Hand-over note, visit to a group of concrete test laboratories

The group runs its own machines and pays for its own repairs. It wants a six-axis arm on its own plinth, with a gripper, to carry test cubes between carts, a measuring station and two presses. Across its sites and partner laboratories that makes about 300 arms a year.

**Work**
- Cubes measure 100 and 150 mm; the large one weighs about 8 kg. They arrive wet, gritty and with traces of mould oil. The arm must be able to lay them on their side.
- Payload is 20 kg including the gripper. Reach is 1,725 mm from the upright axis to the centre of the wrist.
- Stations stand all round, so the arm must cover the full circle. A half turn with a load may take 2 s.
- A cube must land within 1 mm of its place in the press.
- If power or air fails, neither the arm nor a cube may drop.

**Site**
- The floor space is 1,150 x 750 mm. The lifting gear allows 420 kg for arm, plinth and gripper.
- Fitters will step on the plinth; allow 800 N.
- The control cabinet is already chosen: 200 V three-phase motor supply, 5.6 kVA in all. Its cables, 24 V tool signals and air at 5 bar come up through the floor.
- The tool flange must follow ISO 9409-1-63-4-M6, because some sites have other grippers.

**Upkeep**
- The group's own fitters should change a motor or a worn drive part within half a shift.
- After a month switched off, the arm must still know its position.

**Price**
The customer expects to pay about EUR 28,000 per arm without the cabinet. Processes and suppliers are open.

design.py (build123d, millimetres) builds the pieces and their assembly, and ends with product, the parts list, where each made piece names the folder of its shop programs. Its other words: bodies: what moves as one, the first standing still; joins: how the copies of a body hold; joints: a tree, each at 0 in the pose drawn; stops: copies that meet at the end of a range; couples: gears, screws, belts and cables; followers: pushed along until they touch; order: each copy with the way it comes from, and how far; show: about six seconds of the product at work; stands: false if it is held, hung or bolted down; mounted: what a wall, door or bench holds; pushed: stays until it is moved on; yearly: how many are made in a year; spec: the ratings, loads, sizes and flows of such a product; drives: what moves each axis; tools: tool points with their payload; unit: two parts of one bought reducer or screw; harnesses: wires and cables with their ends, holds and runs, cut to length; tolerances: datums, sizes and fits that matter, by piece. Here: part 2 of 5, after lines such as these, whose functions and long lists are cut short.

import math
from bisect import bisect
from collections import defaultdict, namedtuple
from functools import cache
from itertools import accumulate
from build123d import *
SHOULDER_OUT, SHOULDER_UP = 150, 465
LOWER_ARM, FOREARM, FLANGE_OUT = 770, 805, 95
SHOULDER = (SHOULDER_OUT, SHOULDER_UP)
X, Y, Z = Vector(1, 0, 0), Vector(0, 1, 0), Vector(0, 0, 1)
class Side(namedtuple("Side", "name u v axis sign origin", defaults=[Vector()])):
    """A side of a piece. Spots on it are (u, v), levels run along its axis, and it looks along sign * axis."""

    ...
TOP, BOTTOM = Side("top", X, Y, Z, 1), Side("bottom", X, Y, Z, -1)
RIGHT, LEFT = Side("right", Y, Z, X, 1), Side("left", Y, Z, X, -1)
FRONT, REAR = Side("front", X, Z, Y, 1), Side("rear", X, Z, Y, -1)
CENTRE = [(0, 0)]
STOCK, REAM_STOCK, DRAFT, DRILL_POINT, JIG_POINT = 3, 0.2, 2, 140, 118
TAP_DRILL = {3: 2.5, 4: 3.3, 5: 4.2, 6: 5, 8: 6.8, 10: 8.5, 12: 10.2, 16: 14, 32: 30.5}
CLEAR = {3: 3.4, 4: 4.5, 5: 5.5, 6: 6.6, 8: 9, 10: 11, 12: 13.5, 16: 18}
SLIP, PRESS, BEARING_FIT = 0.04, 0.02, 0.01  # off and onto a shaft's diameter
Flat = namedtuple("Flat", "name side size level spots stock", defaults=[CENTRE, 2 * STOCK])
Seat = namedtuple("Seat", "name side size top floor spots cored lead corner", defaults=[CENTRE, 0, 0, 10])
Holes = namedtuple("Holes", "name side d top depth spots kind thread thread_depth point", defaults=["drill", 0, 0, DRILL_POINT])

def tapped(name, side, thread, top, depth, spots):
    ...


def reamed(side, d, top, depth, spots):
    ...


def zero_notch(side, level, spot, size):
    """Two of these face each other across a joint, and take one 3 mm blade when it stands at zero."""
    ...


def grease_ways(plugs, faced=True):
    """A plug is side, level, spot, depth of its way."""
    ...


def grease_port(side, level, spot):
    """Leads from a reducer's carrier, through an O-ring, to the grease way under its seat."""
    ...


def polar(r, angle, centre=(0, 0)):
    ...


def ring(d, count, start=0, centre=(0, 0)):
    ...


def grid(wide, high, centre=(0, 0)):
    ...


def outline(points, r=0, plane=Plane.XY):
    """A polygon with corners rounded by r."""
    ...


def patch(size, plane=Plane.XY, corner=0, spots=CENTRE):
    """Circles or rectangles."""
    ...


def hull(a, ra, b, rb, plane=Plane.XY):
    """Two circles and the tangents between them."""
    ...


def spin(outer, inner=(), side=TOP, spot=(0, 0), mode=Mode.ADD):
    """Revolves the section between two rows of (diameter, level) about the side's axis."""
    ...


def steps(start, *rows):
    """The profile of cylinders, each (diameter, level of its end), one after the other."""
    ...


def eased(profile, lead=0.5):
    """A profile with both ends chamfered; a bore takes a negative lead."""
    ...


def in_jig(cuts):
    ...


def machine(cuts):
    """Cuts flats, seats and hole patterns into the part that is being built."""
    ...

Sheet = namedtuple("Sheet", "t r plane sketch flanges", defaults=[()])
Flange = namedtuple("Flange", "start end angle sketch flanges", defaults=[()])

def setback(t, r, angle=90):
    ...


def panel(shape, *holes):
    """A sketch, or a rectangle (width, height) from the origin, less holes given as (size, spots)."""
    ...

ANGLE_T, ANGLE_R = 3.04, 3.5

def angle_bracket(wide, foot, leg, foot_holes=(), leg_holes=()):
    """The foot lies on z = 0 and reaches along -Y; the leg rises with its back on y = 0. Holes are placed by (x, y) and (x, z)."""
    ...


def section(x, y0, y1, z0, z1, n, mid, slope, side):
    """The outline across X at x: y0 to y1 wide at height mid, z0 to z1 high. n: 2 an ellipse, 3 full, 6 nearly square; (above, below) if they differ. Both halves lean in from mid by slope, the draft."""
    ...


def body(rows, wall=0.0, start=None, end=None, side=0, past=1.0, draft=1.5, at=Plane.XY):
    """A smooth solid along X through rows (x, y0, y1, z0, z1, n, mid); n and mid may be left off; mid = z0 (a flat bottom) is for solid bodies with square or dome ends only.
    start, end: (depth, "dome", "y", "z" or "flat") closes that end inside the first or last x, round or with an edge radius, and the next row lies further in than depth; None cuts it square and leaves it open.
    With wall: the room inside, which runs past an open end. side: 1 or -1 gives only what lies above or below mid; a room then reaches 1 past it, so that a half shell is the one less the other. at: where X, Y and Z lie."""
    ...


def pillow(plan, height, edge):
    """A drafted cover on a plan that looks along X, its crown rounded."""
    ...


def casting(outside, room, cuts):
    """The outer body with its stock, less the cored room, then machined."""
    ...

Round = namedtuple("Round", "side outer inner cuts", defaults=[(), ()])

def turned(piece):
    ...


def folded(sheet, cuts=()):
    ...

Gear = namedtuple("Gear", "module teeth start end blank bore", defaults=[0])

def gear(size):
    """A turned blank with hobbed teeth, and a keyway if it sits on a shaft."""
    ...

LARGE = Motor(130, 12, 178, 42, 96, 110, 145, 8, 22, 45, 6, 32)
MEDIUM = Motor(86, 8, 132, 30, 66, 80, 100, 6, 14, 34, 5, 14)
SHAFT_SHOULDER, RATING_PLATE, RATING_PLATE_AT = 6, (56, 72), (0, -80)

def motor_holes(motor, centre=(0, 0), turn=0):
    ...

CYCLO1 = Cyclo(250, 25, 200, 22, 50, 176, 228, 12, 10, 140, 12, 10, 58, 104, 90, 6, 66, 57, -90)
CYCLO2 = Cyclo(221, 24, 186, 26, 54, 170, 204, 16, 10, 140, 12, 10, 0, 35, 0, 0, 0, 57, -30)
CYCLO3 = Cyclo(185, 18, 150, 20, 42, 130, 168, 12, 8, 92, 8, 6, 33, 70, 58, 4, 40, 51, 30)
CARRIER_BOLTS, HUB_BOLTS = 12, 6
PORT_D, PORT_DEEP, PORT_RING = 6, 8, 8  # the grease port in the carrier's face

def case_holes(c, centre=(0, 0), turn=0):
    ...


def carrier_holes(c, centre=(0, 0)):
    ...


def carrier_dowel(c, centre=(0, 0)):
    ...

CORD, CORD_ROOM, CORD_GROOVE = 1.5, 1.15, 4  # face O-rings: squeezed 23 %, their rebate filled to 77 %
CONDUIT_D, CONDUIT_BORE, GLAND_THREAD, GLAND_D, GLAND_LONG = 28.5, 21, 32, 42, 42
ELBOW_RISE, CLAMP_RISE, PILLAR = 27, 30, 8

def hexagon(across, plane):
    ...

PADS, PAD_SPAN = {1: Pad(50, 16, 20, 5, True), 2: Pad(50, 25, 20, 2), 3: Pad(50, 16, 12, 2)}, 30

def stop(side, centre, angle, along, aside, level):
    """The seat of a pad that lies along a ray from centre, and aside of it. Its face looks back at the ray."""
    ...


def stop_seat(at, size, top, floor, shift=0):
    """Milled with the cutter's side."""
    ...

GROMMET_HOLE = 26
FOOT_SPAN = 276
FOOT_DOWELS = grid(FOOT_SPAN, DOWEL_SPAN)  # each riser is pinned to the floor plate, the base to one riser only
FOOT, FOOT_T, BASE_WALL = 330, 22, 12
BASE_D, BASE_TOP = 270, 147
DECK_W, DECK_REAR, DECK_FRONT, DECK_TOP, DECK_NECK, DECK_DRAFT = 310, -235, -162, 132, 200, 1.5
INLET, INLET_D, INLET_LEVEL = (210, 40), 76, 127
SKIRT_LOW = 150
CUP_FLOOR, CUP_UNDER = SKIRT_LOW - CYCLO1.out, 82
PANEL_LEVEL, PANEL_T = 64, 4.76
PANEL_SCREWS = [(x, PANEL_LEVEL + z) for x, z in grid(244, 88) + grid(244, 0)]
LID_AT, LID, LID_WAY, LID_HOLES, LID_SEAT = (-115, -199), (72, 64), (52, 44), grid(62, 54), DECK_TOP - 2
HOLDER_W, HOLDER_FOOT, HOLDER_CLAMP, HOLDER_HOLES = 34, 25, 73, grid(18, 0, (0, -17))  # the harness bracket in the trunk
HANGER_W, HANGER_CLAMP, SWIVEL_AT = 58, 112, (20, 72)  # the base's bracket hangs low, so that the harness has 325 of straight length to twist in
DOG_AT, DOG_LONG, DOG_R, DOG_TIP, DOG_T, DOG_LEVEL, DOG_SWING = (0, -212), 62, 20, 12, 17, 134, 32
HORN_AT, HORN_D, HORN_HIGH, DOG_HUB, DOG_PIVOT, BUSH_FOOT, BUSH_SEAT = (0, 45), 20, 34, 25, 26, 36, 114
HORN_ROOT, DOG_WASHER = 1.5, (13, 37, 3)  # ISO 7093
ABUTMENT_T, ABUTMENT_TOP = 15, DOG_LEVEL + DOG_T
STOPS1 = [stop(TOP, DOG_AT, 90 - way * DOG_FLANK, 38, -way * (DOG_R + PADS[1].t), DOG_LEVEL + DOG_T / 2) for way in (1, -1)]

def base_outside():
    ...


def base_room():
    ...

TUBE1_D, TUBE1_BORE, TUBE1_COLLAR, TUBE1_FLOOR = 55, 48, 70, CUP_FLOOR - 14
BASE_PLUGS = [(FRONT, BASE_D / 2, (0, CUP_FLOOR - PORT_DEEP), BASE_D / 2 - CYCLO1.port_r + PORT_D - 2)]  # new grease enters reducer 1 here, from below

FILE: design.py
BASE_CUTS = [
    Flat("foot", BOTTOM, (438, 440), 0, [(45, -38)]),
    Holes("carrier bolt seats", BOTTOM, 22, CUP_UNDER - STOCK, STOCK, carrier_holes(CYCLO1), "spot"),
    Holes("carrier bolt holes", BOTTOM, CLEAR[12], CUP_UNDER, 23, carrier_holes(CYCLO1)),
    Seat("bracket face", BOTTOM, (HANGER_W + 8, HOLDER_FOOT + 8), CUP_UNDER - STOCK, CUP_UNDER, [(0, CLAMP_RISE + HOLDER_FOOT / 2)]),
    tapped("bracket screws", BOTTOM, 5, CUP_UNDER, 8.5, [(x, CLAMP_RISE - y) for x, y in HOLDER_HOLES]),
    Holes("foot bolt holes", BOTTOM, CLEAR[16], 0, FOOT_T + 4, grid(FOOT_SPAN, FOOT_SPAN)),
    reamed(BOTTOM, 10, 0, FOOT_T + 6, FOOT_DOWELS),
    Seat("neck", TOP, BASE_D + 8, BASE_TOP + STOCK, BASE_TOP, cored=CYCLO1.d),
    zero_notch(TOP, BASE_TOP, (BASE_D / 2, 0), (10, 3)),
    Seat("carrier pilot", TOP, CYCLO1.carrier, CUP_FLOOR + STOCK, CUP_FLOOR),
    Seat("guide tube seat", TOP, TUBE1_COLLAR, CUP_FLOOR, TUBE1_FLOOR, lead=0.5),
    Seat("cable way", TOP, 50, TUBE1_FLOOR, CUP_UNDER - 4),
    *grease_port(TOP, CUP_FLOOR, polar(CYCLO1.port_r, -CYCLO1.port_angle)),
    Holes("foot bolt seats", TOP, 33, FOOT_T + 4, 4, grid(FOOT_SPAN, FOOT_SPAN), "spot"),
    reamed(TOP, CYCLO1.dowel, CUP_FLOOR, 12, carrier_dowel(CYCLO1)),
    Seat("dog bush pilot", TOP, BUSH_FOOT, DECK_TOP, BUSH_SEAT, [DOG_AT]),
    tapped("dog screw", TOP, 12, BUSH_SEAT, 22, [DOG_AT]),
    *(stop_seat(at, (70, 14), ABUTMENT_TOP, DECK_TOP + 1) for at in STOPS1),
    *(Seat("abutment's back", side, (70, 14), ABUTMENT_TOP, DECK_TOP + 1, [(0, -face.sign * (ABUTMENT_T + 7))], corner=5) for side, face in STOPS1),
    Seat("lid face", TOP, (LID[0] + 22, LID[1] + 30), DECK_TOP + 1, LID_SEAT, [(LID_AT[0] - 10, LID_AT[1])]),
    Seat("battery way", TOP, LID_WAY, LID_SEAT, DECK_TOP - 18, [LID_AT], corner=5),
    tapped("lid screws", TOP, 4, LID_SEAT, 9, [(LID_AT[0] + u, LID_AT[1] + v) for u, v in LID_HOLES]),
    Holes("gland seat", TOP, 46, INLET_LEVEL + STOCK, STOCK, [INLET], "spot"),
    tapped("gland", TOP, GLAND_THREAD, INLET_LEVEL, 14, [INLET]),
    Flat("connector face", REAR, (340, 150), DECK_REAR, [(0, PANEL_LEVEL)]),
    Seat("connector window", REAR, (220, 92), DECK_REAR, DECK_REAR + 13, [(0, PANEL_LEVEL)]),
    tapped("plate screws", REAR, 5, DECK_REAR, 13, PANEL_SCREWS),
    *grease_ways(BASE_PLUGS)]
BASE_JIG = [Holes("pad screw holes", face._replace(sign=-face.sign), CLEAR[5], -face.sign * ABUTMENT_T, ABUTMENT_T + 1, grid(PAD_SPAN, 0)) for _, face in STOPS1]


def make_base():
    return casting(base_outside(), base_room(), BASE_CUTS + BASE_JIG)


DOG_PLAN = hull((0, 0), DOG_R, (0, DOG_LONG), DOG_TIP)
DOG_BOSSES = [(patch(2 * DOG_R), DOG_HUB), (patch(HORN_D, spots=[HORN_AT]), HORN_HIGH)]
DOG_CUTS = [Seat("pivot", TOP, DOG_PIVOT, DOG_HUB, -0.5)]
BUSH_TOP = DOG_LEVEL + DOG_HUB + 0.3
DOG_BUSH = Round(TOP, eased(steps(BUSH_SEAT, (BUSH_FOOT - SLIP, DOG_LEVEL), (DOG_PIVOT - 2 * SLIP, BUSH_TOP)), 0.3), eased(steps(BUSH_SEAT, (12.5, BUSH_TOP)), -0.3))
HARNESS_BRACKET = angle_bracket(HOLDER_W, HOLDER_FOOT, HOLDER_CLAMP + 12, [(CLEAR[5], HOLDER_HOLES)])
HARNESS_BRACKET_CUTS = [tapped("clamp screw", FRONT, 5, 0, ANGLE_T + 2, [(0, HOLDER_CLAMP)])]
BASE_BRACKET = angle_bracket(HANGER_W, HOLDER_FOOT, HANGER_CLAMP + 12, [(CLEAR[5], HOLDER_HOLES)], [(CLEAR[5], [SWIVEL_AT])])
BASE_BRACKET_CUTS = [tapped("clamp screw", FRONT, 5, 0, ANGLE_T + 2, [(0, HANGER_CLAMP)])]


def make_base_bracket():
    return folded(BASE_BRACKET, BASE_BRACKET_CUTS)


def make_harness_bracket():
    return folded(HARNESS_BRACKET, HARNESS_BRACKET_CUTS)


def make_stop_dog():
    with BuildPart() as part:
        for plan, high in [(DOG_PLAN, DOG_T), *DOG_BOSSES]:
            extrude(plan, high)
        fillet(part.edges().filter_by_position(Axis.Z, DOG_T, DOG_T).filter_by(GeomType.CIRCLE).sort_by(SortBy.RADIUS)[0], HORN_ROOT)
        machine(DOG_CUTS)
    return part.part


def make_dog_bush():
    return turned(DOG_BUSH)


# Heavy-duty sockets of size 10 B for the motors and 6 B for the signals: place, length of the cut-out
Socket = namedtuple("Socket", "at long")
SOCKETS, SOCKET_W, SOCKET_DEEP = [Socket((-82, PANEL_LEVEL), 65), Socket((-30, PANEL_LEVEL), 52)], 35, 16
SOCKET_HOLES = {socket: grid(32, socket.long + 18) for socket in SOCKETS}
BOARD_T = 1.6
BATTERY_BOARD, BATTERY_HOLES, BATTERY_DOWN = (132, 40), grid(122, 30), 74
CELLS, HOLDER_PEGS = [(-6, 9), (-6, -9)], [(2.75, 6), (49.25, -6)]  # AA holders, Keystone 2460
PANEL_FACE = DECK_REAR - PANEL_T
SOCKET_SCREWS = [(x + u, z + v) for ((x, z), _), holes in SOCKET_HOLES.items() for u, v in holes]
CONNECTOR_PLATE = Sheet(PANEL_T, 0, REAR.plane(DECK_REAR), panel(patch((264, 124), corner=8, spots=[(0, PANEL_LEVEL)]), *(((SOCKET_W, long), [at]) for at, long in SOCKETS), (6, PANEL_SCREWS)))
CONNECTOR_CUTS = [tapped("socket screws", REAR, 4, PANEL_FACE, 7, SOCKET_SCREWS)]
# The cells hang under a lid in the deck, above the plinth's hood, and are lifted out with it
CARRIER_BACK, CARRIER_FOOT, CARRIER_HOLES = -4, 20, grid(20, 0, (0, -14))
LID_JOINT = [(CARRIER_BACK + y, x) for x, y in CARRIER_HOLES]
BATTERY_LID = Sheet(ANGLE_T, 0, Plane.XY, panel(patch(LID, corner=4), (CLEAR[4], LID_HOLES + LID_JOINT)))
BATTERY_CARRIER = angle_bracket(BATTERY_BOARD[1] - 2, CARRIER_FOOT, BATTERY_DOWN + BATTERY_BOARD[0] / 2)
BATTERY_CARRIER_CUTS = [tapped("lid screws", BOTTOM, 4, 0, ANGLE_T + 2, CARRIER_HOLES), tapped("pillars", FRONT, 3, 0, ANGLE_T + 2, [(v, BATTERY_DOWN + u) for u, v in BATTERY_HOLES])]


def make_battery_lid():
    return folded(BATTERY_LID)


def make_battery_carrier():
    return folded(BATTERY_CARRIER, BATTERY_CARRIER_CUTS)


def make_connector_plate():
    return folded(CONNECTOR_PLATE, CONNECTOR_CUTS)


def make_base_socket(socket):
    with BuildPart() as part:
        extrude(patch((SOCKET_W + 8, socket.long + 28), corner=4), 4)
        extrude(patch((SOCKET_W + 8, socket.long + 8), corner=5), 28)
        extrude(patch((SOCKET_W, socket.long), TOP.plane(12), 3), 16, mode=Mode.SUBTRACT)
        extrude(patch((SOCKET_W - 1, socket.long - 2), corner=3), -SOCKET_DEEP)
        extrude(patch(CLEAR[4], spots=SOCKET_HOLES[socket]), 4, mode=Mode.SUBTRACT)
    return part.part


def board(size, holes, *more):
    with BuildPart() as part:
        extrude(panel(patch(size), (3.2, holes), *more), BOARD_T)
    return part.part


def make_battery_board():
    return board(BATTERY_BOARD, BATTERY_HOLES, (2.64, [(x + u, y + v) for x, y in CELLS for u, v in HOLDER_PEGS]))


MODULE1, PINION1_TEETH, WHEEL1_TEETH, MOTOR1_BEARING = 2, 24, 96, 172.5
MOTOR1_AT, MOTOR1_LEVEL = polar(MODULE1 * (PINION1_TEETH + WHEEL1_TEETH) / 2, MOTOR1_BEARING), 240
BEARING_6813, BEARING_6808, BEARING_6901, RELIEF = (65, 85, 10), (40, 52, 7), (12, 24, 6), 0.6  # inner rings are pressed on, outer rings slide in their seats
SEAL1, SEAL2, SEAL3, SEAL5, SEAL6 = (TUBE1_D, 72, 8), (CYCLO2.hub, 50, 7), (30, 42, 7), (65, 80, 8), (15, 24, 5)
WHEEL1_SEAT, WHEEL1_LOW, WHEEL1_HIGH, GEAR_ROOF, SEAL1_LEVEL, ROOF_TOP = SKIRT_LOW + CYCLO1.sunk + 1, 195, 213, 217, 236, 242
WHEEL1_SCREWS = WHEEL1_SEAT + 32

COLLAR_PRESS, TRACK = 4 * PRESS, 20  # the steel guide tubes' collars and hardened seal tracks are ground in one holding
GUIDE_TUBE1 = Round(TOP, eased(steps(TUBE1_FLOOR, (TUBE1_COLLAR + COLLAR_PRESS, CUP_FLOOR - CORD_ROOM), (TUBE1_COLLAR - CORD_GROOVE, CUP_FLOOR - 0.1), (TUBE1_D, ROOF_TOP)), 1),
                    eased(steps(TUBE1_FLOOR, (TUBE1_BORE, ROOF_TOP)), -1))
CENTRE_GEAR1 = Gear(MODULE1, WHEEL1_TEETH, WHEEL1_LOW, WHEEL1_HIGH, Round(
    TOP,
    eased(steps(WHEEL1_SEAT - 3, (CYCLO1.hub_pilot - BEARING_FIT, WHEEL1_SEAT), (CYCLO1.hub, WHEEL1_LOW), (MODULE1 * (WHEEL1_TEETH + 2), WHEEL1_HIGH), (71, GEAR_ROOF), (BEARING_6813[0] + BEARING_FIT, GEAR_ROOF + 9.5))),
    eased(steps(WHEEL1_SEAT - 3, (CYCLO1.bore, GEAR_ROOF + 9.5)), -0.5),
    [Holes("screw holes", TOP, CLEAR[6], WHEEL1_HIGH, 41, ring(CYCLO1.hub_circle, HUB_BOLTS)),
     Holes("counterbores", TOP, 11, WHEEL1_HIGH, WHEEL1_HIGH - WHEEL1_SCREWS, ring(CYCLO1.hub_circle, HUB_BOLTS), "spot")]))


def pinion(motor, module, teeth, width):
    """In its motor's frame."""
    end = motor.shaft_end + 1
    blank = Round(TOP, eased(steps(SHAFT_SHOULDER, (motor.shaft + 14, end - width), (module * (teeth + 2), end))), eased(steps(SHAFT_SHOULDER, (motor.shaft, end)), -0.5))
    return Gear(module, teeth, end - width, end, blank, motor.shaft)


PINION1 = pinion(LARGE, MODULE1, PINION1_TEETH, 20)


def make_guide_tube_1():
    return turned(GUIDE_TUBE1)


def make_edge_bush():
    """Rounds the mouth of guide tube 1 for the harness"""
    with BuildPart() as part:
        spin([(TUBE1_BORE - 2, -12), *steps(-11, (TUBE1_BORE, 0), (TUBE1_D - 1, 7))], [(TUBE1_BORE - 4, -12), *steps(-6, (TUBE1_BORE - 7, 7))])
        fillet(part.edges().group_by(Axis.Z)[-1].filter_by(GeomType.CIRCLE).sort_by(SortBy.RADIUS)[0], 6)
    return part.part


def make_centre_gear_1():
    return gear(CENTRE_GEAR1)


def make_pinion_1():
    return gear(PINION1)


# ---------------------------------------------------------------- Turret and axis 2
SKIRT_D, SKIRT_HIGH, SKIRT_TOP, REGISTER_D, TURRET_WALL = 304, 208, 232, 270, 8
DRUM_D, DRUM_MOUTH, DRUM_FACE, MOTOR2_LEVEL = 248, -46, 54, -18
CASE2_LEVEL = DRUM_FACE - CYCLO2.flange
TRUNK_AT, TRUNK_D, TRUNK_FACE = (20, 252), 124, 190
TRUNK_SCREWS = ring(106, 4, 15, TRUNK_AT)
CASE1_TURN = MOTOR1_BEARING + 15
STRIKER_W, STRIKER = 20, [(130, ABUTMENT_TOP + 3), (188, ABUTMENT_TOP + 3), (188, 180), (130, 226)]  # the lug that meets the dog
# The lower arm's lug meets a pad on the neck 2 degrees beyond either limit of axis 2
LUG_AT, LUG_REAR, LUG_FRONT, LUG_IN, STOP2_FLOOR = 158, 28, 8, 31, 28
STOPS2 = [stop(RIGHT, SHOULDER, 90 + lean, LUG_AT, aside, STOP2_FLOOR + 0.5 + PADS[2].wide / 2) for lean, aside in ((107, LUG_REAR + PADS[2].t), (-157, -LUG_FRONT - PADS[2].t))]
FIXINGS = [(310, (14, -84)), (310, (80, -84)), (226, (-72, -84))]  # tapped M6 for the user's fittings: level, spot
WALL_FACE, GROMMETS, BRACKET_SCREWS = -41, [(-104, 270), (116, 285)], [(-67, 271), (-67, 289)]
ZERO_PAD_TOP = SHOULDER_UP + 124
UPRIGHT = Plane((0, 0, 0), Z, -X)
# Rows: height, rear, front, right (as -x), left, fullness, parting.
HUMP = [(190, -149, 110, -128, 47, (5, 2.6), 0), (250, -147, 100, -124, 46, (5, 2.6), 0), (310, -142, 90, -114, 45, (5, 2.6), 0)]
HUMP_END = (14, "flat")
NECK = [(200, -80, 138, -52, 44, 6, 0), (270, -72, 158, -52, 44, 6, 0), (320, -50, 166, -52, 43, 6, 0), (365, 0, 196, -52, 42, 6, 0),
        (410, 30, 225, -51, 40, 6, 0), (460, 40, 240, -50, 38, 6, 0)]


def keel(level):
    """Trims the underside so that it rises away from the parting x = 0."""
    extrude(outline([(-200, level + 4), (0, level), (200, level + 4), (200, 100), (-200, 100)], plane=REAR.plane()), 200, both=True, mode=Mode.SUBTRACT)


@cache
def turret_outside():
    pad_y, pad_top = MOTOR1_AT[1], MOTOR1_LEVEL + STOCK
    with BuildPart() as part:
        spin([(SKIRT_D - 2, SKIRT_LOW - 3 * STOCK), (SKIRT_D, SKIRT_LOW + 10), (SKIRT_D, SKIRT_HIGH - 6), (SKIRT_D - 3, SKIRT_HIGH), (SKIRT_D - 16, SKIRT_HIGH + 6), (180, SKIRT_TOP)])
        keel(SKIRT_LOW + 4.5)
        spin([(REGISTER_D, SKIRT_LOW - 3 * STOCK), (REGISTER_D, SKIRT_LOW + 12)])
        keel(SKIRT_LOW - 2 * STOCK)
        extrude(outline(STRIKER, 3, RIGHT.plane()), STRIKER_W / 2, both=True, taper=DRAFT)
        add(body(HUMP, end=HUMP_END, draft=2 * DRAFT, at=UPRIGHT))
        ridge = [(x, HUMP[-1][0] + z) for x, z in ((-200, -4.3), (0, -0.4), (200, -4.3), (200, 9), (-200, 9))]
        extrude(outline(ridge, plane=REAR.plane()), 200, both=True, mode=Mode.SUBTRACT)  # draft
        add(body(NECK, at=UPRIGHT))
        for side, face in STOPS2:
            boss = patch((PADS[2].long + 18, 56), side.plane(0, (-3, face.sign * (STOCK + 1 - 28))), 5)
            extrude(boss, DRUM_FACE - 0.5, taper=DRAFT)
            extrude(boss, -12, taper=DRAFT)
        loft([patch((wide, high), LEFT.plane(x, (pad_y, pad_top + rise - high / 2)), 7) for x, wide, high, rise in ((0, 146, 50, 3), (-140, 138, 40, 0.5), (-187, 134, 18, -0.5))], ruled=True)
        spin([(30, 164), (76, 174), (84, pad_top - 10)], spot=MOTOR1_AT)  # round the pinion
        spin([(DRUM_D - 32, DRUM_MOUTH), (DRUM_D - 22, DRUM_MOUTH + 4), (DRUM_D, 0), (DRUM_D - 3, DRUM_FACE + STOCK)], side=RIGHT, spot=SHOULDER)
        loft([patch((wide, 30), RIGHT.plane(x, (SHOULDER_OUT, ZERO_PAD_TOP + rise - 15)), 6) for x, wide, rise in ((DRUM_MOUTH + 7, 40, 2), (0, 46, 4), (DRUM_FACE - 4, 42, 2))], ruled=True)
        spin([(TRUNK_D + 8, 0), (TRUNK_D, TRUNK_FACE + STOCK)], side=RIGHT, spot=TRUNK_AT)
        spin([(204, DRUM_MOUTH - 1), (198, MOTOR2_LEVEL - STOCK - 4), (190, MOTOR2_LEVEL - STOCK)], side=RIGHT, spot=SHOULDER, mode=Mode.SUBTRACT)
        spin([(CYCLO2.spigot - 10, STOCK), (CYCLO2.spigot - 7, CASE2_LEVEL + STOCK), (CYCLO2.d - 7, CASE2_LEVEL + STOCK), (CYCLO2.d - 4, DRUM_FACE + STOCK)], side=RIGHT, spot=SHOULDER, mode=Mode.SUBTRACT)
    return part.part


@cache
def turret_room():
    """The core, with its prints under the skirt and beyond the trunk"""
    with BuildPart() as part:
        add(body(HUMP, TURRET_WALL, end=HUMP_END, draft=2 * DRAFT, at=UPRIGHT))
        add(body(NECK, TURRET_WALL, at=UPRIGHT))
        extrude(patch((400, 400), TOP.plane(ROOF_TOP)), -100, mode=Mode.SUBTRACT)
        extrude(patch((600, 600), LEFT.plane(WALL_FACE + 11, (0, 300))), 30, mode=Mode.SUBTRACT)
        spin(steps(10, (TRUNK_D - 16, TRUNK_FACE - 20), (88, TRUNK_FACE + 50)), side=RIGHT, spot=TRUNK_AT)
        spin(steps(SKIRT_LOW, (CYCLO1.spigot + 22, ROOF_TOP)), mode=Mode.SUBTRACT)
        spin(steps(-60, (DRUM_D - 10, 60)), side=RIGHT, spot=SHOULDER, mode=Mode.SUBTRACT)
        for side, face in STOPS2:
            extrude(patch((PADS[2].long + 50, 70), side.plane(STOP2_FLOOR - TURRET_WALL, (-18, face.sign * 15))), 40, mode=Mode.SUBTRACT)
        for level, spot in FIXINGS[:2]:
            spin([(16, level - 20), (22, level)], spot=spot, mode=Mode.SUBTRACT)
        spin(steps(SKIRT_LOW - 50, (CYCLO1.spigot - 8, GEAR_ROOF - STOCK), (52, ROOF_TOP + 5)))
    return part.part


# Old grease leaves reducers 1 and 2 by these plugs, on their input sides.
TURRET_PLUGS = [(REAR, -149, (12, 192), 58), (TOP, ZERO_PAD_TOP, (-2, SHOULDER_OUT), 40)]
TURRET_CUTS = [
    Flat("skirt", BOTTOM, (320, 340), SKIRT_LOW, [(0, 5)], 7),
    zero_notch(BOTTOM, SKIRT_LOW, (BASE_D / 2, 0), (10, 3)),
    Seat("reducer 1 pilot", BOTTOM, CYCLO1.spigot, SKIRT_LOW, GEAR_ROOF - 4, cored=CYCLO1.spigot - 8, lead=1),
    Seat("gear room roof", BOTTOM, CYCLO1.spigot, GEAR_ROOF - 4, GEAR_ROOF, cored=52),
    Seat("bearing seat", BOTTOM, BEARING_6813[1], GEAR_ROOF, GEAR_ROOF + BEARING_6813[2] + RELIEF, cored=52, lead=0.5),
    Seat("seal seat", BOTTOM, SEAL1[1], GEAR_ROOF + BEARING_6813[2] + RELIEF, SEAL1_LEVEL, cored=52, lead=0.5),
    Seat("tube way", BOTTOM, 60, SEAL1_LEVEL, ROOF_TOP + 1, cored=52),
    tapped("case bolts", BOTTOM, 10, SKIRT_LOW, 18, case_holes(CYCLO1, turn=CASE1_TURN)),
    Flat("motor 1 pad", TOP, (140, 170), MOTOR1_LEVEL, [(MOTOR1_AT[0] - 2, MOTOR1_AT[1])]),
    Seat("O-ring rebate", TOP, LARGE.pilot + CORD_GROOVE, MOTOR1_LEVEL, MOTOR1_LEVEL - CORD_ROOM, [MOTOR1_AT]),
    Seat("motor 1 pilot", TOP, LARGE.pilot, MOTOR1_LEVEL - CORD_ROOM, MOTOR1_LEVEL - 4, [MOTOR1_AT]),
    Seat("pinion room", TOP, 56, MOTOR1_LEVEL - 4, 182, [MOTOR1_AT]),
    tapped("motor 1 screws", TOP, 8, MOTOR1_LEVEL, 15, motor_holes(LARGE, MOTOR1_AT)),
    Flat("trunk", RIGHT, (140, 140), TRUNK_FACE, [TRUNK_AT]),
    tapped("cable plate screws", RIGHT, 6, TRUNK_FACE, 13, TRUNK_SCREWS),
    Seat("drum face", RIGHT, DRUM_D + 4, DRUM_FACE + STOCK, DRUM_FACE, [SHOULDER], CYCLO2.d - 7),
    zero_notch(RIGHT, DRUM_FACE, polar(DRUM_D / 2 - 2, 0, SHOULDER), (10, 3)),
    *(stop_seat(at, (PADS[2].long + 30, 44), DRUM_FACE, STOP2_FLOOR, 9) for at in STOPS2),
    Seat("reducer 2 flange room", RIGHT, CYCLO2.d + 2, DRUM_FACE, CASE2_LEVEL, [SHOULDER], CYCLO2.spigot - 10),
    Seat("reducer 2 pilot", RIGHT, CYCLO2.spigot, CASE2_LEVEL, 4, [SHOULDER], CYCLO2.spigot - 10, 1),
    Seat("grease room", RIGHT, CYCLO2.spigot, 4, 0, [SHOULDER]),
    tapped("case bolts", RIGHT, 10, CASE2_LEVEL, 19, case_holes(CYCLO2, SHOULDER, 11.25)),
    Seat("motor 2 face", LEFT, 184, MOTOR2_LEVEL - STOCK, MOTOR2_LEVEL, [SHOULDER]),
    Seat("motor 2 pilot", LEFT, LARGE.pilot, MOTOR2_LEVEL, MOTOR2_LEVEL + 4, [SHOULDER], lead=0.5),
    Seat("seal seat", LEFT, SEAL2[1], MOTOR2_LEVEL + 4, -3, [SHOULDER], lead=0.5),
    Seat("input gear way", LEFT, 42, -3, 4, [SHOULDER]),
    Holes("motor 2 screws", LEFT, TAP_DRILL[8], MOTOR2_LEVEL, 14.2, motor_holes(LARGE, SHOULDER), "tap", 8, 12),
    Seat("bracket face", LEFT, (44, 92), WALL_FACE - 7, WALL_FACE, [(BRACKET_SCREWS[0][0], 305)]),
    Holes("grommet faces", LEFT, 34, WALL_FACE - 7, 7, GROMMETS, "spot"),
    Holes("grommet holes", LEFT, GROMMET_HOLE, WALL_FACE, 16, GROMMETS, "spot"),
    tapped("bracket screws", LEFT, 6, WALL_FACE, 13, BRACKET_SCREWS),
    *grease_ways(TURRET_PLUGS)]
TURRET_JIG = [*(tapped("pad screws", face, 5, 0, 11, grid(PAD_SPAN, 0)) for _, face in STOPS2), *(tapped("fixing", TOP, 6, level, 10, [spot]) for level, spot in FIXINGS)]


def make_turret():
    return casting(turret_outside(), turret_room(), TURRET_CUTS + TURRET_JIG)


BRACKET_T, BRACKET_R, BRACKET_W, BRACKET_LOW, BRACKET_TOP, BRACKET_REACH = 6.35, 8, 30, 261, 471, 72
GUARD_AT, GUARD_LONG, GUARD_HOLES = (-90, BRACKET_SCREWS[0][0]), 122, grid(28, 0)
BRACKET_RISE = BRACKET_TOP - BRACKET_LOW - setback(BRACKET_T, BRACKET_R)
GUARD_OUT = WALL_FACE - GUARD_AT[0] - setback(BRACKET_T, BRACKET_R)
CONNECTOR_BRACKET = Sheet(
    BRACKET_T, BRACKET_R, Plane((WALL_FACE, GUARD_AT[1] + BRACKET_W / 2, BRACKET_LOW), -Y, -X),
    panel((BRACKET_W, BRACKET_RISE), (CLEAR[6], [(BRACKET_W / 2, z - BRACKET_LOW) for _, z in BRACKET_SCREWS])),
    [Flange((0, BRACKET_RISE), (BRACKET_W, BRACKET_RISE), 90, panel(
        (BRACKET_W, BRACKET_REACH - setback(BRACKET_T, BRACKET_R)), (CLEAR[4], [(BRACKET_W / 2, GUARD_OUT + u) for u, _ in GUARD_HOLES])))])
GUARD_THREADS = [tapped("screws", TOP, 4, 0, 12, GUARD_HOLES)]


def make_connector_bracket():
    return folded(CONNECTOR_BRACKET)


def make_encoder_relay():
    with BuildPart() as part:
        extrude(patch((38, 26), corner=9), -GUARD_LONG)
        extrude(patch((41, 29), TOP.plane(-70), 10), -22)
        machine(GUARD_THREADS)
    return part.part


PLATE_T, COVER_WALL, RIM_STOCK = 6.35, 4, 4
EAR_R, EAR_DEPTH, EAR_EDGE = 104, 54, 40
EAR_FACE = TRUNK_FACE + PLATE_T
EAR_SEAT = EAR_FACE + 19
COVER_WASHER, BONDED = (5.3, 10, 0.6), 2  # DIN 6798 A, under so many of the cover's screws: they bond it to the earthed plate
EAR_SCREWS = [polar(TRUNK_D / 2 - 4, angle, TRUNK_AT) for angle in (150, 240, 330)] + [polar(EAR_R - 7, angle, SHOULDER) for angle in (-50, 20, 95, 165)]
EAR_WAY, EAR_CLAMP, EAR_EARTH = (TRUNK_AT[0], 272), (88, 358), (40, 362)
EAR_WINDOW, EAR_WINDOW_AT = (50, 58), (EAR_WAY[0], EAR_WAY[1] - 9)  # the trunk's bracket goes in through it, with the harness in its clamp
TRUNK_HOLDER = [(EAR_WAY[0] + x, EAR_WAY[1] - CLAMP_RISE + y) for x, y in HOLDER_HOLES]
TUBE2_D, TUBE2_HOLES = SEAL5[0], ring(78, 3, 60)


def ear_plan(inset=0, plane=Plane.XY):
    return hull(TRUNK_AT, TRUNK_D / 2 + 3 - inset, SHOULDER, EAR_R - inset, plane)


CABLE_PLATE = Sheet(PLATE_T, 0, RIGHT.plane(TRUNK_FACE), panel(ear_plan(), (EAR_WINDOW, [EAR_WINDOW_AT]), (TUBE2_D + 1, [SHOULDER]), (CLEAR[6], TRUNK_SCREWS)))
CABLE_PLATE_CUTS = [tapped("cover, clamp and bracket screws", RIGHT, 5, EAR_FACE, PLATE_T + 2, [*EAR_SCREWS, EAR_CLAMP, *TRUNK_HOLDER]),
                    tapped("earth stud", RIGHT, 6, EAR_FACE, PLATE_T + 2, [EAR_EARTH]),
                    tapped("guide tube screws", RIGHT, 4, EAR_FACE, PLATE_T + 2, [(SHOULDER_OUT + y, SHOULDER_UP + z) for y, z in TUBE2_HOLES])]
# It lines the harness's way along axis 2, and the shoulder cap's lip seal runs on it and centres it
GUIDE_TUBE2 = Round(TOP, eased(steps(-22, (TUBE2_D, 0), (88, 4)), 1), eased(steps(-22, (54, 4)), -2.5), [Holes("screw holes", TOP, 5, 4, 5, TUBE2_HOLES)])


def make_guide_tube_2():
    return turned(GUIDE_TUBE2)


def make_cable_plate():
    return folded(CABLE_PLATE, CABLE_PLATE_CUTS)


def cover_room(plan, face, depth, edge, screws, boss):
    """The hollow of a pillow cover, with a boss round each screw."""
    with BuildPart() as part:
        add(pillow(plan, depth + RIM_STOCK - COVER_WALL, edge - COVER_WALL))
        for screw in screws:
            spin([(boss, face - RIM_STOCK), (boss + 3, face + depth)], side=RIGHT, spot=screw, mode=Mode.SUBTRACT)
    return part.part


def cable_cover_outside():
    return pillow(ear_plan(0, RIGHT.plane(EAR_FACE - RIM_STOCK)), EAR_DEPTH + RIM_STOCK, EAR_EDGE)


def cable_cover_room():
    return cover_room(ear_plan(COVER_WALL, RIGHT.plane(EAR_FACE - RIM_STOCK)), EAR_FACE, EAR_DEPTH, EAR_EDGE, EAR_SCREWS, 23)


CABLE_COVER_CUTS = [
    Flat("rim", LEFT, (320, 400), EAR_FACE, [(104, 378)]),
    Holes("screw holes", LEFT, CLEAR[5], EAR_FACE, 22, EAR_SCREWS),
    Holes("screw recesses", RIGHT, 16, EAR_FACE + EAR_DEPTH, EAR_FACE + EAR_DEPTH - EAR_SEAT, EAR_SCREWS, "spot")]


def make_cable_cover():
    return casting(cable_cover_outside(), cable_cover_room(), CABLE_COVER_CUTS)


# ---------------------------------------------------------------- Lower arm
HUB_D, HUB_IN, HUB_OUT, HUB_WAY = 243, 55, 182, 164
HEAD_D, HEAD_IN, HEAD_OUT, HEAD_WAY = 206, 58, 178, 118
HEAD = (0, LOWER_ARM)
ELBOW_FACE = HEAD_IN - 1
HUB_SEAT, HEAD_SEAT = CASE2_LEVEL + CYCLO2.out, ELBOW_FACE + CYCLO3.out
HUB_BOLTS_AT, HEAD_BOLTS_AT, ARM_WALL = HUB_SEAT + 16, HEAD_SEAT + 16, 7
ALONG_ARM = Plane((0, 0, 0), Z, Y)
# Rows: distance from axis 2, inner side, outer side, rear, front, fullness, parting.
ARM_ROWS = [(10, 60, 178, -116, 116, 4.5, 0), (100, 60, 178, -94, 94, 4, 0), (180, 59, 176, -72, 76, 3.4, 0), (260, 58, 174, -60, 72, 3.2, 0),
            (340, 61, 175, -58, 70, 3.2, 0), (420, 71, 183, -62, 73, 3.2, 0), (510, 90, 195, -74, 82, 3.2, 0), (590, 92, 202, -88, 86, 3.2, 0),
            (660, 91, 200, -100, 94, 3, 0), (750, 70, 182, -108, 108, 2.8, 0), (878, 66, 160, -108, 108, 2.8, 0)]
ARM_END = (108, "dome")
LUG_PLAN, LUG_PLUG = [(LUG_IN, LUG_AT - 26), (LUG_IN, LUG_AT + 26), (80, LUG_AT + 56), (80, LUG_AT - 26)], (-10, LUG_AT - 14)
LUG3_AT, LUG3_REAR, LUG3_FRONT, LUG3_IN = 137, 34, 2, 74  # the lug under the head, from axis 3
# Two ports in the outer wall: the harness is hooked out, its clamp is shut round it, and goes in on the port's cover
ARM_PORTS, ARM_PORT_D, PORT_COVER_D, PORT_SCREWS, POST_WALL = [(168, (6, 245)), (198, (0, 600))], 44, 70, ring(58, 4, 45), 11
ARM_EARTH = polar(30, 90, HEAD)
ARM_GLAND, ARM_GLAND_LEVEL = (10, 165), 174
CORNER = Side("corner", Y.rotate(Axis.Z, -62), Z, X.rotate(Axis.Z, -62), 1)
ARM_CLAMPS = [(RIGHT, 163, (-35, 300)), (CORNER, 163, (94, 715))]
CAP_T = 4
HUB_CAP_SCREWS, HEAD_CAP_SCREWS = ring(HUB_WAY + 16, 6), ring(HEAD_WAY + 14, 6)
TUBE3_D, TUBE3_COLLAR, TUBE3_FLOOR = SEAL3[0], 44, HEAD_SEAT + 12
# New grease enters reducers 2 and 3 by a plug in the front of hub and head, and a way between two carrier bolts
ARM_PLUGS = [(Side("rim", ray.v, X, ray.u, 1, ray.origin), rim, (0, seat + PORT_DEEP), rim - c.port_r + PORT_D - 2)
             for c, centre, seat, rim in ((CYCLO2, (0, 0), HUB_SEAT, HUB_D / 2), (CYCLO3, HEAD, HEAD_SEAT, HEAD_D / 2 + 5.5)) for ray in [RIGHT.askew(c.port_angle, centre)]]
ARM_FIXTURE = [Holes("fixture holes", LEFT, d, seat - STOCK, depth, spots, point=JIG_POINT)
               for seat, spots in ((HUB_SEAT, ring(112, 6)), (HEAD_SEAT, ring(66, 6, 0, HEAD))) for d, depth in ((16, 11), (CLEAR[6], 26))]


@cache
def lower_arm_outside():
    with BuildPart() as part:
        add(body(ARM_ROWS, end=ARM_END, at=ALONG_ARM))
        spin([(120, HUB_IN - 5), (HUB_D, HUB_IN - STOCK), (HUB_D, HUB_OUT - 8), (HUB_D - 6, HUB_OUT - 2), (HUB_D - 20, HUB_OUT + STOCK), (120, HUB_OUT + 5)], side=RIGHT)
        spin([(120, HEAD_IN - 5), (HEAD_D, HEAD_IN - STOCK), (HEAD_D + 1, 100), (HEAD_D - 18, 140), (HEAD_WAY + 28, HEAD_OUT + STOCK), (100, HEAD_OUT + 4)], side=RIGHT, spot=HEAD)
        for lug, rear, front in ((outline(LUG_PLAN, 4, REAR.plane()), LUG_REAR, LUG_FRONT),
                                 (patch((40, PADS[3].long), REAR.plane(0, (LUG3_IN + 20, LOWER_ARM - LUG3_AT)), 4), LUG3_REAR, LUG3_FRONT)):
            extrude(lug, rear, taper=DRAFT)
            extrude(lug, -front, taper=DRAFT)
    return part.part

@cache
def lower_arm_room():
    """The core, with prints on both sides of hub and head"""
    with BuildPart() as part:
        add(body(ARM_ROWS, ARM_WALL, end=ARM_END, at=ALONG_ARM))
        spin([(HUB_D - 18, HUB_IN), (HUB_D - 18, HUB_OUT - 20), (HUB_D - 30, HUB_OUT - 14)], side=RIGHT)
        spin(steps(HUB_IN - 9, (HUB_D + 2, HUB_BOLTS_AT + 2)), side=RIGHT, mode=Mode.SUBTRACT)
        spin(steps(HEAD_IN, (HEAD_D + 4, HEAD_BOLTS_AT + 2)), side=RIGHT, spot=HEAD, mode=Mode.SUBTRACT)
        spin(steps(HEAD_OUT - 16, (HEAD_WAY + 44, HEAD_OUT + 30)), side=RIGHT, spot=HEAD, mode=Mode.SUBTRACT)
        for side, level, spot, d in [*((RIGHT, level + STOCK, spot, PORT_COVER_D + 12) for level, spot in ARM_PORTS), *((*clamp, 36) for clamp in ARM_CLAMPS), (RIGHT, ARM_GLAND_LEVEL, ARM_GLAND, 58)]:
            extrude(patch(d, side.plane(level - side.sign * POST_WALL, spot)), 30, mode=Mode.SUBTRACT)
        spin(steps(HUB_IN - 40, (CYCLO2.d - 2, 65), (CYCLO2.carrier - 8, HUB_SEAT - STOCK), (90, HUB_OUT - 30), (HUB_WAY - 6, HUB_OUT + 45)), side=RIGHT)
        spin(steps(HEAD_IN - 40, (CYCLO3.d - 2, 83), (CYCLO3.carrier - 8, HEAD_SEAT - STOCK), (26, HEAD_BOLTS_AT + 8), (HEAD_WAY - 4, HEAD_OUT + 55)), side=RIGHT, spot=HEAD)
    return part.part


LOWER_ARM_CUTS = [
    Seat("hub face", LEFT, HUB_D + 6, HUB_IN - 5, HUB_IN, cored=CYCLO2.d - 2),
    Seat("room for the case bolts", LEFT, CYCLO2.d + 5, HUB_IN, 68, cored=CYCLO2.carrier - 8),
    Seat("room for case 2", LEFT, CYCLO2.spigot + 4, 68, HUB_SEAT - 4, cored=CYCLO2.carrier - 8),
    Seat("carrier 2 pilot", LEFT, CYCLO2.carrier, HUB_SEAT - 4, HUB_SEAT, cored=90, lead=0.5),
    Holes("carrier 2 bolt holes", LEFT, CLEAR[12], HUB_SEAT, 20, carrier_holes(CYCLO2)),
    reamed(LEFT, CYCLO2.dowel, HUB_SEAT, 21, carrier_dowel(CYCLO2)),
    *in_jig(grease_port(LEFT, HUB_SEAT, polar(CYCLO2.port_r, CYCLO2.port_angle))),
    zero_notch(LEFT, HUB_IN, (DRUM_D / 2 - 2, 0), (10, 3)),
    Seat("head face", LEFT, HEAD_D + 6, HEAD_IN - 5, HEAD_IN, [HEAD], CYCLO3.d - 2),
    Seat("room for the case bolts", LEFT, CYCLO3.d + 5, HEAD_IN, 86, [HEAD], CYCLO3.carrier - 8),
    Seat("room for case 3", LEFT, CYCLO3.spigot + 4, 86, HEAD_SEAT - 4, [HEAD], CYCLO3.carrier - 8),
    Seat("carrier 3 pilot", LEFT, CYCLO3.carrier, HEAD_SEAT - 4, HEAD_SEAT, [HEAD], 26, 0.5),
    Seat("guide tube seat", LEFT, TUBE3_COLLAR, HEAD_SEAT, TUBE3_FLOOR, [HEAD], 26, 0.5),
    Seat("cable way", LEFT, 34, TUBE3_FLOOR, HEAD_BOLTS_AT + STOCK, [HEAD], 26),
    Holes("carrier 3 bolt holes", LEFT, CLEAR[8], HEAD_SEAT, 20, carrier_holes(CYCLO3, HEAD)),
    reamed(LEFT, CYCLO3.dowel, HEAD_SEAT, 21, carrier_dowel(CYCLO3, HEAD)),
    *in_jig(grease_port(LEFT, HEAD_SEAT, polar(CYCLO3.port_r, CYCLO3.port_angle, HEAD))),
    *in_jig(grease_ways(ARM_PLUGS, faced=False)),
    zero_notch(LEFT, HEAD_IN, polar(HEAD_D / 2, 0, HEAD), (10, 3)),
    Seat("hub cap face", RIGHT, HUB_D + 4, HUB_OUT + 5, HUB_OUT, cored=HUB_WAY - 6),
    Seat("hub opening", RIGHT, HUB_WAY, HUB_OUT, HUB_OUT - 16, cored=HUB_WAY - 6, lead=0.5),
    Seat("carrier 2 bolt seat", RIGHT, 22, HUB_BOLTS_AT + STOCK, HUB_BOLTS_AT, carrier_holes(CYCLO2)),
    tapped("hub cap screws", RIGHT, 4, HUB_OUT, 16, HUB_CAP_SCREWS),
    Seat("head cap face", RIGHT, HEAD_WAY + 34, HEAD_OUT + 20, HEAD_OUT, [HEAD], HEAD_WAY - 4),
    Seat("head opening", RIGHT, HEAD_WAY, HEAD_OUT, HEAD_OUT - 18, [HEAD], HEAD_WAY - 4, 0.5),
    Seat("carrier 3 bolt seat", RIGHT, 21, HEAD_BOLTS_AT + STOCK, HEAD_BOLTS_AT, carrier_holes(CYCLO3, HEAD)),
    tapped("head cap screws", RIGHT, 4, HEAD_OUT, 10, [(y, z + LOWER_ARM) for y, z in HEAD_CAP_SCREWS]),
    Seat("earth stud seat", RIGHT, 19, HEAD_BOLTS_AT + STOCK, HEAD_BOLTS_AT, [ARM_EARTH]),
    tapped("earth stud", RIGHT, 6, HEAD_BOLTS_AT, 10, [ARM_EARTH]),
    *(cut for level, (y, z) in ARM_PORTS for cut in (
        Seat("cover face", RIGHT, PORT_COVER_D + 2, level + 9, level, [(y, z)]), Seat("clamp port", RIGHT, ARM_PORT_D, level, level - POST_WALL, [(y, z)], lead=1),
        tapped("cover screws", RIGHT, 4, level, POST_WALL, [(y + u, z + v) for u, v in PORT_SCREWS]))),
    *(cut for side, level, spot, d, thread in [*((*clamp, 24, 5) for clamp in ARM_CLAMPS), (RIGHT, ARM_GLAND_LEVEL, ARM_GLAND, 46, GLAND_THREAD)]
      for cut in (Seat("spot face", side, d, level + side.sign * 14, level, [spot]), tapped("fixing", side, thread, level, 14, [spot]))),
    tapped("plugged fixing", LEFT, 8, LUG_IN, 10, [LUG_PLUG])]


def make_lower_arm():
    return casting(lower_arm_outside(), lower_arm_room(), ARM_FIXTURE + LOWER_ARM_CUTS)


SHOULDER_CAP = Round(TOP, eased(steps(-6, (HUB_WAY - 0.1, 0), (HUB_WAY + 30, CAP_T)), 1), eased(steps(-6, (70, CAP_T - SEAL5[2]), (SEAL5[1], CAP_T)), -0.5),
                     [Holes("screw holes", TOP, CLEAR[4], CAP_T, CAP_T + 1, HUB_CAP_SCREWS)])
ELBOW_CAP = Round(TOP, eased(steps(-3, (HEAD_WAY - 0.2, 0), (HEAD_WAY + 28, CAP_T)), 1), (), [Holes("screw holes", TOP, CLEAR[4], CAP_T, CAP_T + 1, HEAD_CAP_SCREWS)])


CLAMP_COVER = Sheet(ANGLE_T, 0, Plane.XY, panel(patch(PORT_COVER_D), (CLEAR[4], PORT_SCREWS), (CLEAR[6], CENTRE)))


def make_clamp_cover():
    return folded(CLAMP_COVER)


def make_shoulder_cap():
    return turned(SHOULDER_CAP)


def make_elbow_cap():
    return turned(ELBOW_CAP)


# ---------------------------------------------------------------- Elbow, axes 3 and 4
SEAM_TILT, SEAM_X = 12, -56
SEAM = Side("seam", Y.rotate(Axis.Z, SEAM_TILT), Z, -X.rotate(Axis.Z, SEAM_TILT), 1, X * SEAM_X)
RIM = (-118, 198, -128, 114, 2.4)  # rear, front, bottom, top, fullness
NOSE_D, NOSE_END, NOSE_SEAT, NOSE_WALL, ELBOW_WALL = 160, 214, 175, 160, 7
# Rows: place along axis 3, tilt, then as RIM.
ELBOW_ROWS = [(SEAM_X - 2 * STOCK, SEAM_TILT, *RIM), (-18, 8, -118, 186, -128, 114, 2.4), (24, 4, -112, 152, -121, 111, 2.3), (ELBOW_FACE + 2 * STOCK, 0, -102, 102, -102, 102, 2)]
DOME_HIGH, DOME_APEX = 178, 48
DOME_PROFILE = [(-RIM_STOCK, 1), (30, 0.972), (60, 0.932), (90, 0.87), (116, 0.785), (140, 0.66), (160, 0.48), (171, 0.31), (176, 0.18), (DOME_HIGH, 0.07)]  # height over the seam, share of the rim
DOME = [(high, *(share * (DOME_APEX - y) - DOME_APEX for y in RIM[1::-1]), share * RIM[2], share * RIM[3], RIM[4], 0) for high, share in DOME_PROFILE]
DOME_SEAT, DOME_SCREWS = 40, [(-65, 82), (-106, -8), (-63, -93), (168, 62), (60, 104), (8, -117), (169, -70)]
EYE_AT, EYE_LEVEL = (-6, 0), -124
FEET_AT, BOX_LEVEL = (3, 20), 120
BOX_FEET = grid(50, 100, FEET_AT)
MODULE3, PINION3_TEETH, WHEEL3_TEETH, MOTOR3_BEARING = 1.5, 23, 77, -45
MOTOR3_AT, MOTOR3_LEVEL, GEAR3_FLOOR = polar(MODULE3 * (PINION3_TEETH + WHEEL3_TEETH) / 2, MOTOR3_BEARING), -3, 14
WHEEL3_SEAT = ELBOW_FACE - CYCLO3.sunk - 1
WHEEL3_SCREWS = WHEEL3_SEAT - 12
BELT4_SPAN, MOTOR4_BEARING, MOTOR4_LEVEL = 64.3, 133, 120
MOTOR4_AT = polar(BELT4_SPAN, MOTOR4_BEARING)
MOTOR4_FEET, BELT4_WAY = [(86, 8), (38, 85)], 106  # the wall ends short of the hollow pulley, so that the belt goes over it
MAST_W, MAST_FOOT, MAST_CLAMP, MAST_HOLES = 86, 28, 132, grid(30, 0, (0, -19))  # the harness bracket under the cover
LANE_FIRST, LANE_PITCH, TIE_SPAN, TIE_HOLE = 27, 22, 68, 6  # four plug pairs lie across its leg, each tied down at both ends
CLIP_AT = (97, -21)
ELBOW_PLUGS = [(BOTTOM, -113, (28, -18), 60), (REAR, -108, (28, -18), 60)]
REAR_BOSS, REAR_STEP = [(-90, -16), (-110, -16), (-119, 0), (-117, 26), (-96, 62), (-70, 62)], 22
# A wedge on the nose carries two pads, and the lower arm's lug meets one 3 degrees beyond the upper limit of axis 3, the other half a degree beyond the lower
STOP3_FLOOR, STOP3_TOP = 71.5, 88
STOPS3 = [stop(RIGHT, (0, 0), 180 - bend, LUG3_AT, aside, STOP3_TOP - PADS[3].wide / 2) for bend, aside in ((-163.5, LUG3_FRONT + PADS[3].t), (153, -LUG3_REAR - PADS[3].t))]
# The hollow strain wave unit of axis 4, size 32, in the elbow's frame
WAVE4_D, WAVE4_PILOT, WAVE4_HUB, WAVE4_FACE, WAVE4_SCREWS, WAVE4_SHAFT = 142, 80, 215, 222, 209.5, 40
WAVE4_HOLES, ROOT_HOLES, LINER_HOLES = ring(98, 12, 15), ring(131, 12, 15), ring(48, 3, 0)
ROOT_DOWEL = [(0, math.hypot(*ROOT_HOLES[0]))]
PULLEY4_LEVEL = MOTOR4_LEVEL + SHAFT_SHOULDER


def egg_sections(wall):
    slope = math.tan(math.radians(DRAFT))
    return [Plane(X * x, X.rotate(Axis.Z, tilt), Z) * section(0, y0 + wall, y1 - wall, z0 + wall, z1 - wall, n, 0, slope, 0) for x, tilt, y0, y1, z0, z1, n in ELBOW_ROWS]


def gable(side, level, fall=2.6, high=140):
    """Trims the stock on a side so that it falls away from the parting z = 0."""
    edge = [(level - fall, -high), (level, 0), (level - fall, high), (level + 20, high), (level + 20, -high)]
    extrude(outline(edge, plane=Plane(side.origin, side.out, side.out.cross(Z))), 240, both=True, mode=Mode.SUBTRACT)


@cache
def elbow_outside():
    with BuildPart() as part:
        add(Solid.make_loft(egg_sections(0)))
        gable(SEAM, 5.4)
        gable(RIGHT, ELBOW_FACE + 5)
        spin([(80, 70), (138, 125), (NOSE_D - 4, 155), (NOSE_D, 175), (NOSE_D - 1, NOSE_END + STOCK), (120, NOSE_END + 4)], side=FRONT)
        spin([(0, EYE_LEVEL - STOCK), (32, EYE_LEVEL - 2), (48, EYE_LEVEL + 18)], side=FRONT, spot=EYE_AT)
        extrude(outline(REAR_BOSS, 4, RIGHT.plane(18)), 32)
        wedge = [face.plane(face.sign * STOCK, (u, 0)).origin for (_, face), ends in zip(STOPS3, ((-36, 36), (36, -36))) for u in ends]
        with BuildPart():
            extrude(outline([(p.Y, p.Z) for p in wedge], plane=RIGHT.plane(30)), STOP3_TOP)
            extrude(patch((2 * STOP3_TOP + 1, 58), TOP.plane(0, (0, LUG3_AT + 2)), 3), 60, both=True, taper=1.5, mode=Mode.INTERSECT)
        for foot in BOX_FEET:
            spin([(40, 76), (28, BOX_LEVEL + STOCK)], spot=foot)
    return part.part


def elbow_print():
    """The core's print beyond the seam, inside the cover screws' bosses."""
    rim = egg_sections(ELBOW_WALL + 20)[0]
    return Solid.extrude(Face(Wire.make_polygon([rim @ ((k + 0.5) / 24) for k in range(24)])).moved(Location(-SEAM.out * 5)), SEAM.out * 45)


@cache
def elbow_room():
    """The core, with prints at the seam, the nose and the side of reducer 3"""
    wall = RIGHT.plane(MOTOR3_LEVEL - 2)
    with BuildPart() as part:
        add(Solid.make_loft(egg_sections(ELBOW_WALL)))
        spin([(70, 76), (124, 127), (NOSE_D - 19, NOSE_WALL + 2)], side=FRONT)
        extrude(outline([(-130, -140), (119, -140), (119, -40), (BELT4_WAY, -34), (BELT4_WAY, 40), (125, 46), (125, 130), (-130, 130)], plane=wall), 19, mode=Mode.SUBTRACT)
        extrude(outline([(-130, -140), (100, -140), (100, 130), (-130, 130)], plane=wall.offset(5)), 80, mode=Mode.SUBTRACT)
        extrude(patch(HEAD_D + 20, RIGHT.plane(ELBOW_FACE - 9)), 40, mode=Mode.SUBTRACT)
        spin(steps(NOSE_WALL, (NOSE_D + 2, NOSE_END)), side=FRONT, mode=Mode.SUBTRACT)
        spin(steps(EYE_LEVEL, (26, EYE_LEVEL + 32)), side=FRONT, spot=EYE_AT, mode=Mode.SUBTRACT)
        extrude(patch(18, SEAM.plane(10), spots=[(u, -v) for u, v in DOME_SCREWS]), -30, mode=Mode.SUBTRACT)
        add(elbow_print())
        spin(steps(NOSE_WALL - 10, (WAVE4_PILOT - 6, NOSE_SEAT + STOCK), (WAVE4_D - 2, NOSE_END + 5)), side=FRONT)
        extrude(hexagon(WAVE4_D - 24, FRONT.plane(NOSE_END)), 45)
        spin(steps(MOTOR3_LEVEL - 10, (28, GEAR3_FLOOR + STOCK), (116, WHEEL3_SEAT + 2), (CYCLO3.spigot - 6, ELBOW_FACE + 35)), side=RIGHT)
    return part.part


ELBOW_CUTS = [
    Seat("joint face", RIGHT, HEAD_D + 10, ELBOW_FACE + 6, ELBOW_FACE, cored=CYCLO3.spigot - 6),
    Seat("reducer 3 pilot", RIGHT, CYCLO3.spigot, ELBOW_FACE, WHEEL3_SEAT - 1, cored=116, lead=1),
    Seat("gear room", RIGHT, 122, WHEEL3_SEAT - 1, GEAR3_FLOOR, cored=28),
    Seat("bearing seat", RIGHT, BEARING_6808[1], GEAR3_FLOOR, GEAR3_FLOOR - BEARING_6808[2] - RELIEF, cored=28, lead=0.5),
    Seat("seal seat", RIGHT, SEAL3[1], GEAR3_FLOOR - BEARING_6808[2] - RELIEF, MOTOR3_LEVEL + 2, cored=28, lead=0.5),
    Seat("tube way", RIGHT, 34, MOTOR3_LEVEL + 2, MOTOR3_LEVEL - STOCK, cored=28),
    tapped("case bolts", RIGHT, 8, ELBOW_FACE, 14, case_holes(CYCLO3)),
    zero_notch(RIGHT, ELBOW_FACE, (0, -HEAD_D / 2 - 2), (3, 14)),
    *(stop_seat(at, (PADS[3].long + 32, 26), STOP3_TOP + 1, STOP3_FLOOR) for at in STOPS3),
    Seat("motor 3 face", LEFT, 120, MOTOR3_LEVEL - STOCK, MOTOR3_LEVEL, [MOTOR3_AT]),
    Seat("bracket face", LEFT, (122, 116), MOTOR3_LEVEL - 4 * STOCK, MOTOR3_LEVEL, [(65, 29)]),
    Seat("bracket lug face", LEFT, (56, 30), MOTOR3_LEVEL - STOCK, MOTOR3_LEVEL, [(32, 82)]),
    Seat("harness bracket face", LEFT, (MAST_FOOT + 8, MAST_W + 8), MOTOR3_LEVEL - STOCK, MOTOR3_LEVEL, [(-CLAMP_RISE - MAST_FOOT / 2, 0)]),
    Seat("O-ring rebate", LEFT, MEDIUM.pilot + CORD_GROOVE, MOTOR3_LEVEL, MOTOR3_LEVEL + CORD_ROOM, [MOTOR3_AT]),
    Seat("motor 3 pilot", LEFT, MEDIUM.pilot, MOTOR3_LEVEL + CORD_ROOM, MOTOR3_LEVEL + 4, [MOTOR3_AT]),
    Seat("pinion room", LEFT, 42, MOTOR3_LEVEL + 4, WHEEL3_SEAT + 0.6, [MOTOR3_AT]),
    tapped("motor 3 screws", LEFT, 6, MOTOR3_LEVEL, 10, motor_holes(MEDIUM, MOTOR3_AT, MOTOR3_BEARING)),
    tapped("bracket screws", LEFT, 5, MOTOR3_LEVEL, 13, MOTOR4_FEET),
    tapped("harness bracket and clip screws", LEFT, 5, MOTOR3_LEVEL, 10, [(y - CLAMP_RISE, x) for x, y in MAST_HOLES] + [CLIP_AT]),
    Flat("nose", FRONT, (170, 170), NOSE_END),
    zero_notch(FRONT, NOSE_END, (0, NOSE_D / 2), (3, 10)),
    Seat("reducer 4 room", FRONT, WAVE4_D + 4, NOSE_END, NOSE_SEAT + 4, cored=WAVE4_D - 2),
    Seat("reducer 4 face", FRONT, WAVE4_D + 4, NOSE_SEAT + 4, NOSE_SEAT, cored=WAVE4_PILOT - 6),
    Seat("reducer 4 pilot", FRONT, WAVE4_PILOT, NOSE_SEAT, NOSE_WALL - 1, cored=WAVE4_PILOT - 6, lead=0.5),
    tapped("reducer 4 screws", FRONT, 5, NOSE_SEAT, 17, WAVE4_HOLES),
    Flat("valve box feet", TOP, (100, 150), BOX_LEVEL, [FEET_AT]),
    tapped("valve box screws, through", TOP, 8, BOX_LEVEL, 26, BOX_FEET[:2]),
    tapped("valve box screws", TOP, 8, BOX_LEVEL, 15, BOX_FEET[2:]),
    Seat("boss step", REAR, (56, 44), -120, -112, [(45, REAR_STEP - 22)], corner=5),
    Holes("eyebolt seat", REAR, 36, EYE_LEVEL - 4, 4, [EYE_AT], "spot"),
    tapped("eyebolt", REAR, 12, EYE_LEVEL, 23, [EYE_AT]),
    *grease_ways(ELBOW_PLUGS),
    Flat("seam", SEAM, (340, 260), 0, [(40, -7)]),
    tapped("cover screws", SEAM, 5, 0, 12, DOME_SCREWS)]
ELBOW_JIG = [tapped("pad screws", face, 5, 0, 9.5, grid(PAD_SPAN, 0)) for _, face in STOPS3]


def make_elbow_housing():
    return casting(elbow_outside(), elbow_room(), ELBOW_CUTS + ELBOW_JIG)


# The cover has a frame of its own: X rises from the seam, Y runs to the rear.
DOME_PLACE = Plane(SEAM.origin, SEAM.axis, Z).location
DOME_HOLES = [(-u, v) for u, v in DOME_SCREWS]
ELBOW_COVER_CUTS = [
    Flat("rim", LEFT, (340, 260), 0, [(-40, -7)]),
    Holes("screw holes", LEFT, CLEAR[5], 0, DOME_SEAT + 1, DOME_HOLES),
    Holes("screw recesses", RIGHT, 15, 110, 110 - DOME_SEAT, DOME_HOLES, "spot")]


@cache
def elbow_cover_outside():
    return body(DOME, draft=0.1)


@cache
def elbow_cover_room():
    with BuildPart() as part:
        wall = COVER_WALL + 0.6
        add(body([(high - wall * math.sqrt(1 - share ** 2) - (share == 1), front + wall * share, rear - wall * share, low + wall * share, top - wall * share, *rest)
                  for (high, front, rear, low, top, *rest), (_, share) in zip(DOME, DOME_PROFILE)], draft=0.1))
        for screw in DOME_HOLES:
            spin([(19, -2 * STOCK), (27, 140)], side=RIGHT, spot=screw, mode=Mode.SUBTRACT)
    return part.part


def make_elbow_cover():
    return casting(elbow_cover_outside(), elbow_cover_room(), ELBOW_COVER_CUTS)


GUIDE_TUBE3 = Round(RIGHT, eased(steps(MOTOR3_LEVEL, (TUBE3_D, HEAD_SEAT + 0.1), (TUBE3_COLLAR - CORD_GROOVE, HEAD_SEAT + CORD_ROOM), (TUBE3_COLLAR + COLLAR_PRESS, TUBE3_FLOOR)), 1),
                    eased(steps(MOTOR3_LEVEL, (24, TUBE3_FLOOR)), -1))
CENTRE_GEAR3 = Gear(MODULE3, WHEEL3_TEETH, GEAR3_FLOOR + 4, WHEEL3_SEAT - 5, Round(
    RIGHT,
    eased(steps(GEAR3_FLOOR - 6.5, (BEARING_6808[0] + BEARING_FIT, GEAR3_FLOOR), (43, GEAR3_FLOOR + 4), (MODULE3 * (WHEEL3_TEETH + 2), WHEEL3_SEAT - 5), (CYCLO3.hub, WHEEL3_SEAT), (CYCLO3.hub_pilot - BEARING_FIT, WHEEL3_SEAT + 3))),
    eased(steps(GEAR3_FLOOR - 6.5, (CYCLO3.bore, WHEEL3_SEAT + 3)), -0.5),
    [Holes("screw holes", LEFT, CLEAR[4], GEAR3_FLOOR + 4, 19, ring(CYCLO3.hub_circle, HUB_BOLTS)),
     Holes("counterbores", LEFT, 8, GEAR3_FLOOR + 4, WHEEL3_SCREWS - GEAR3_FLOOR - 4, ring(CYCLO3.hub_circle, HUB_BOLTS), "spot")]))
PINION3 = pinion(MEDIUM, MODULE3, PINION3_TEETH, 15)


def make_guide_tube_3():
    return turned(GUIDE_TUBE3)


def make_centre_gear_3():
    return gear(CENTRE_GEAR3)


def make_pinion_3():
    return gear(PINION3)


MOUNT_T, MOUNT_R, MOUNT_LOW, MOUNT_HIGH, MOUNT_SLOT = 4.76, 5, 15, 79, (6.2, 9.2)
MOUNT_BEND = MOTOR4_LEVEL - MOUNT_R
MOUNT_PLAN = [(26, 26), (60, MOUNT_LOW), (75, 0), (97, 0), (104, MOUNT_LOW), (MOUNT_BEND, MOUNT_LOW), (MOUNT_BEND, MOUNT_HIGH), (54, MOUNT_HIGH), (48, 93), (26, 93)]
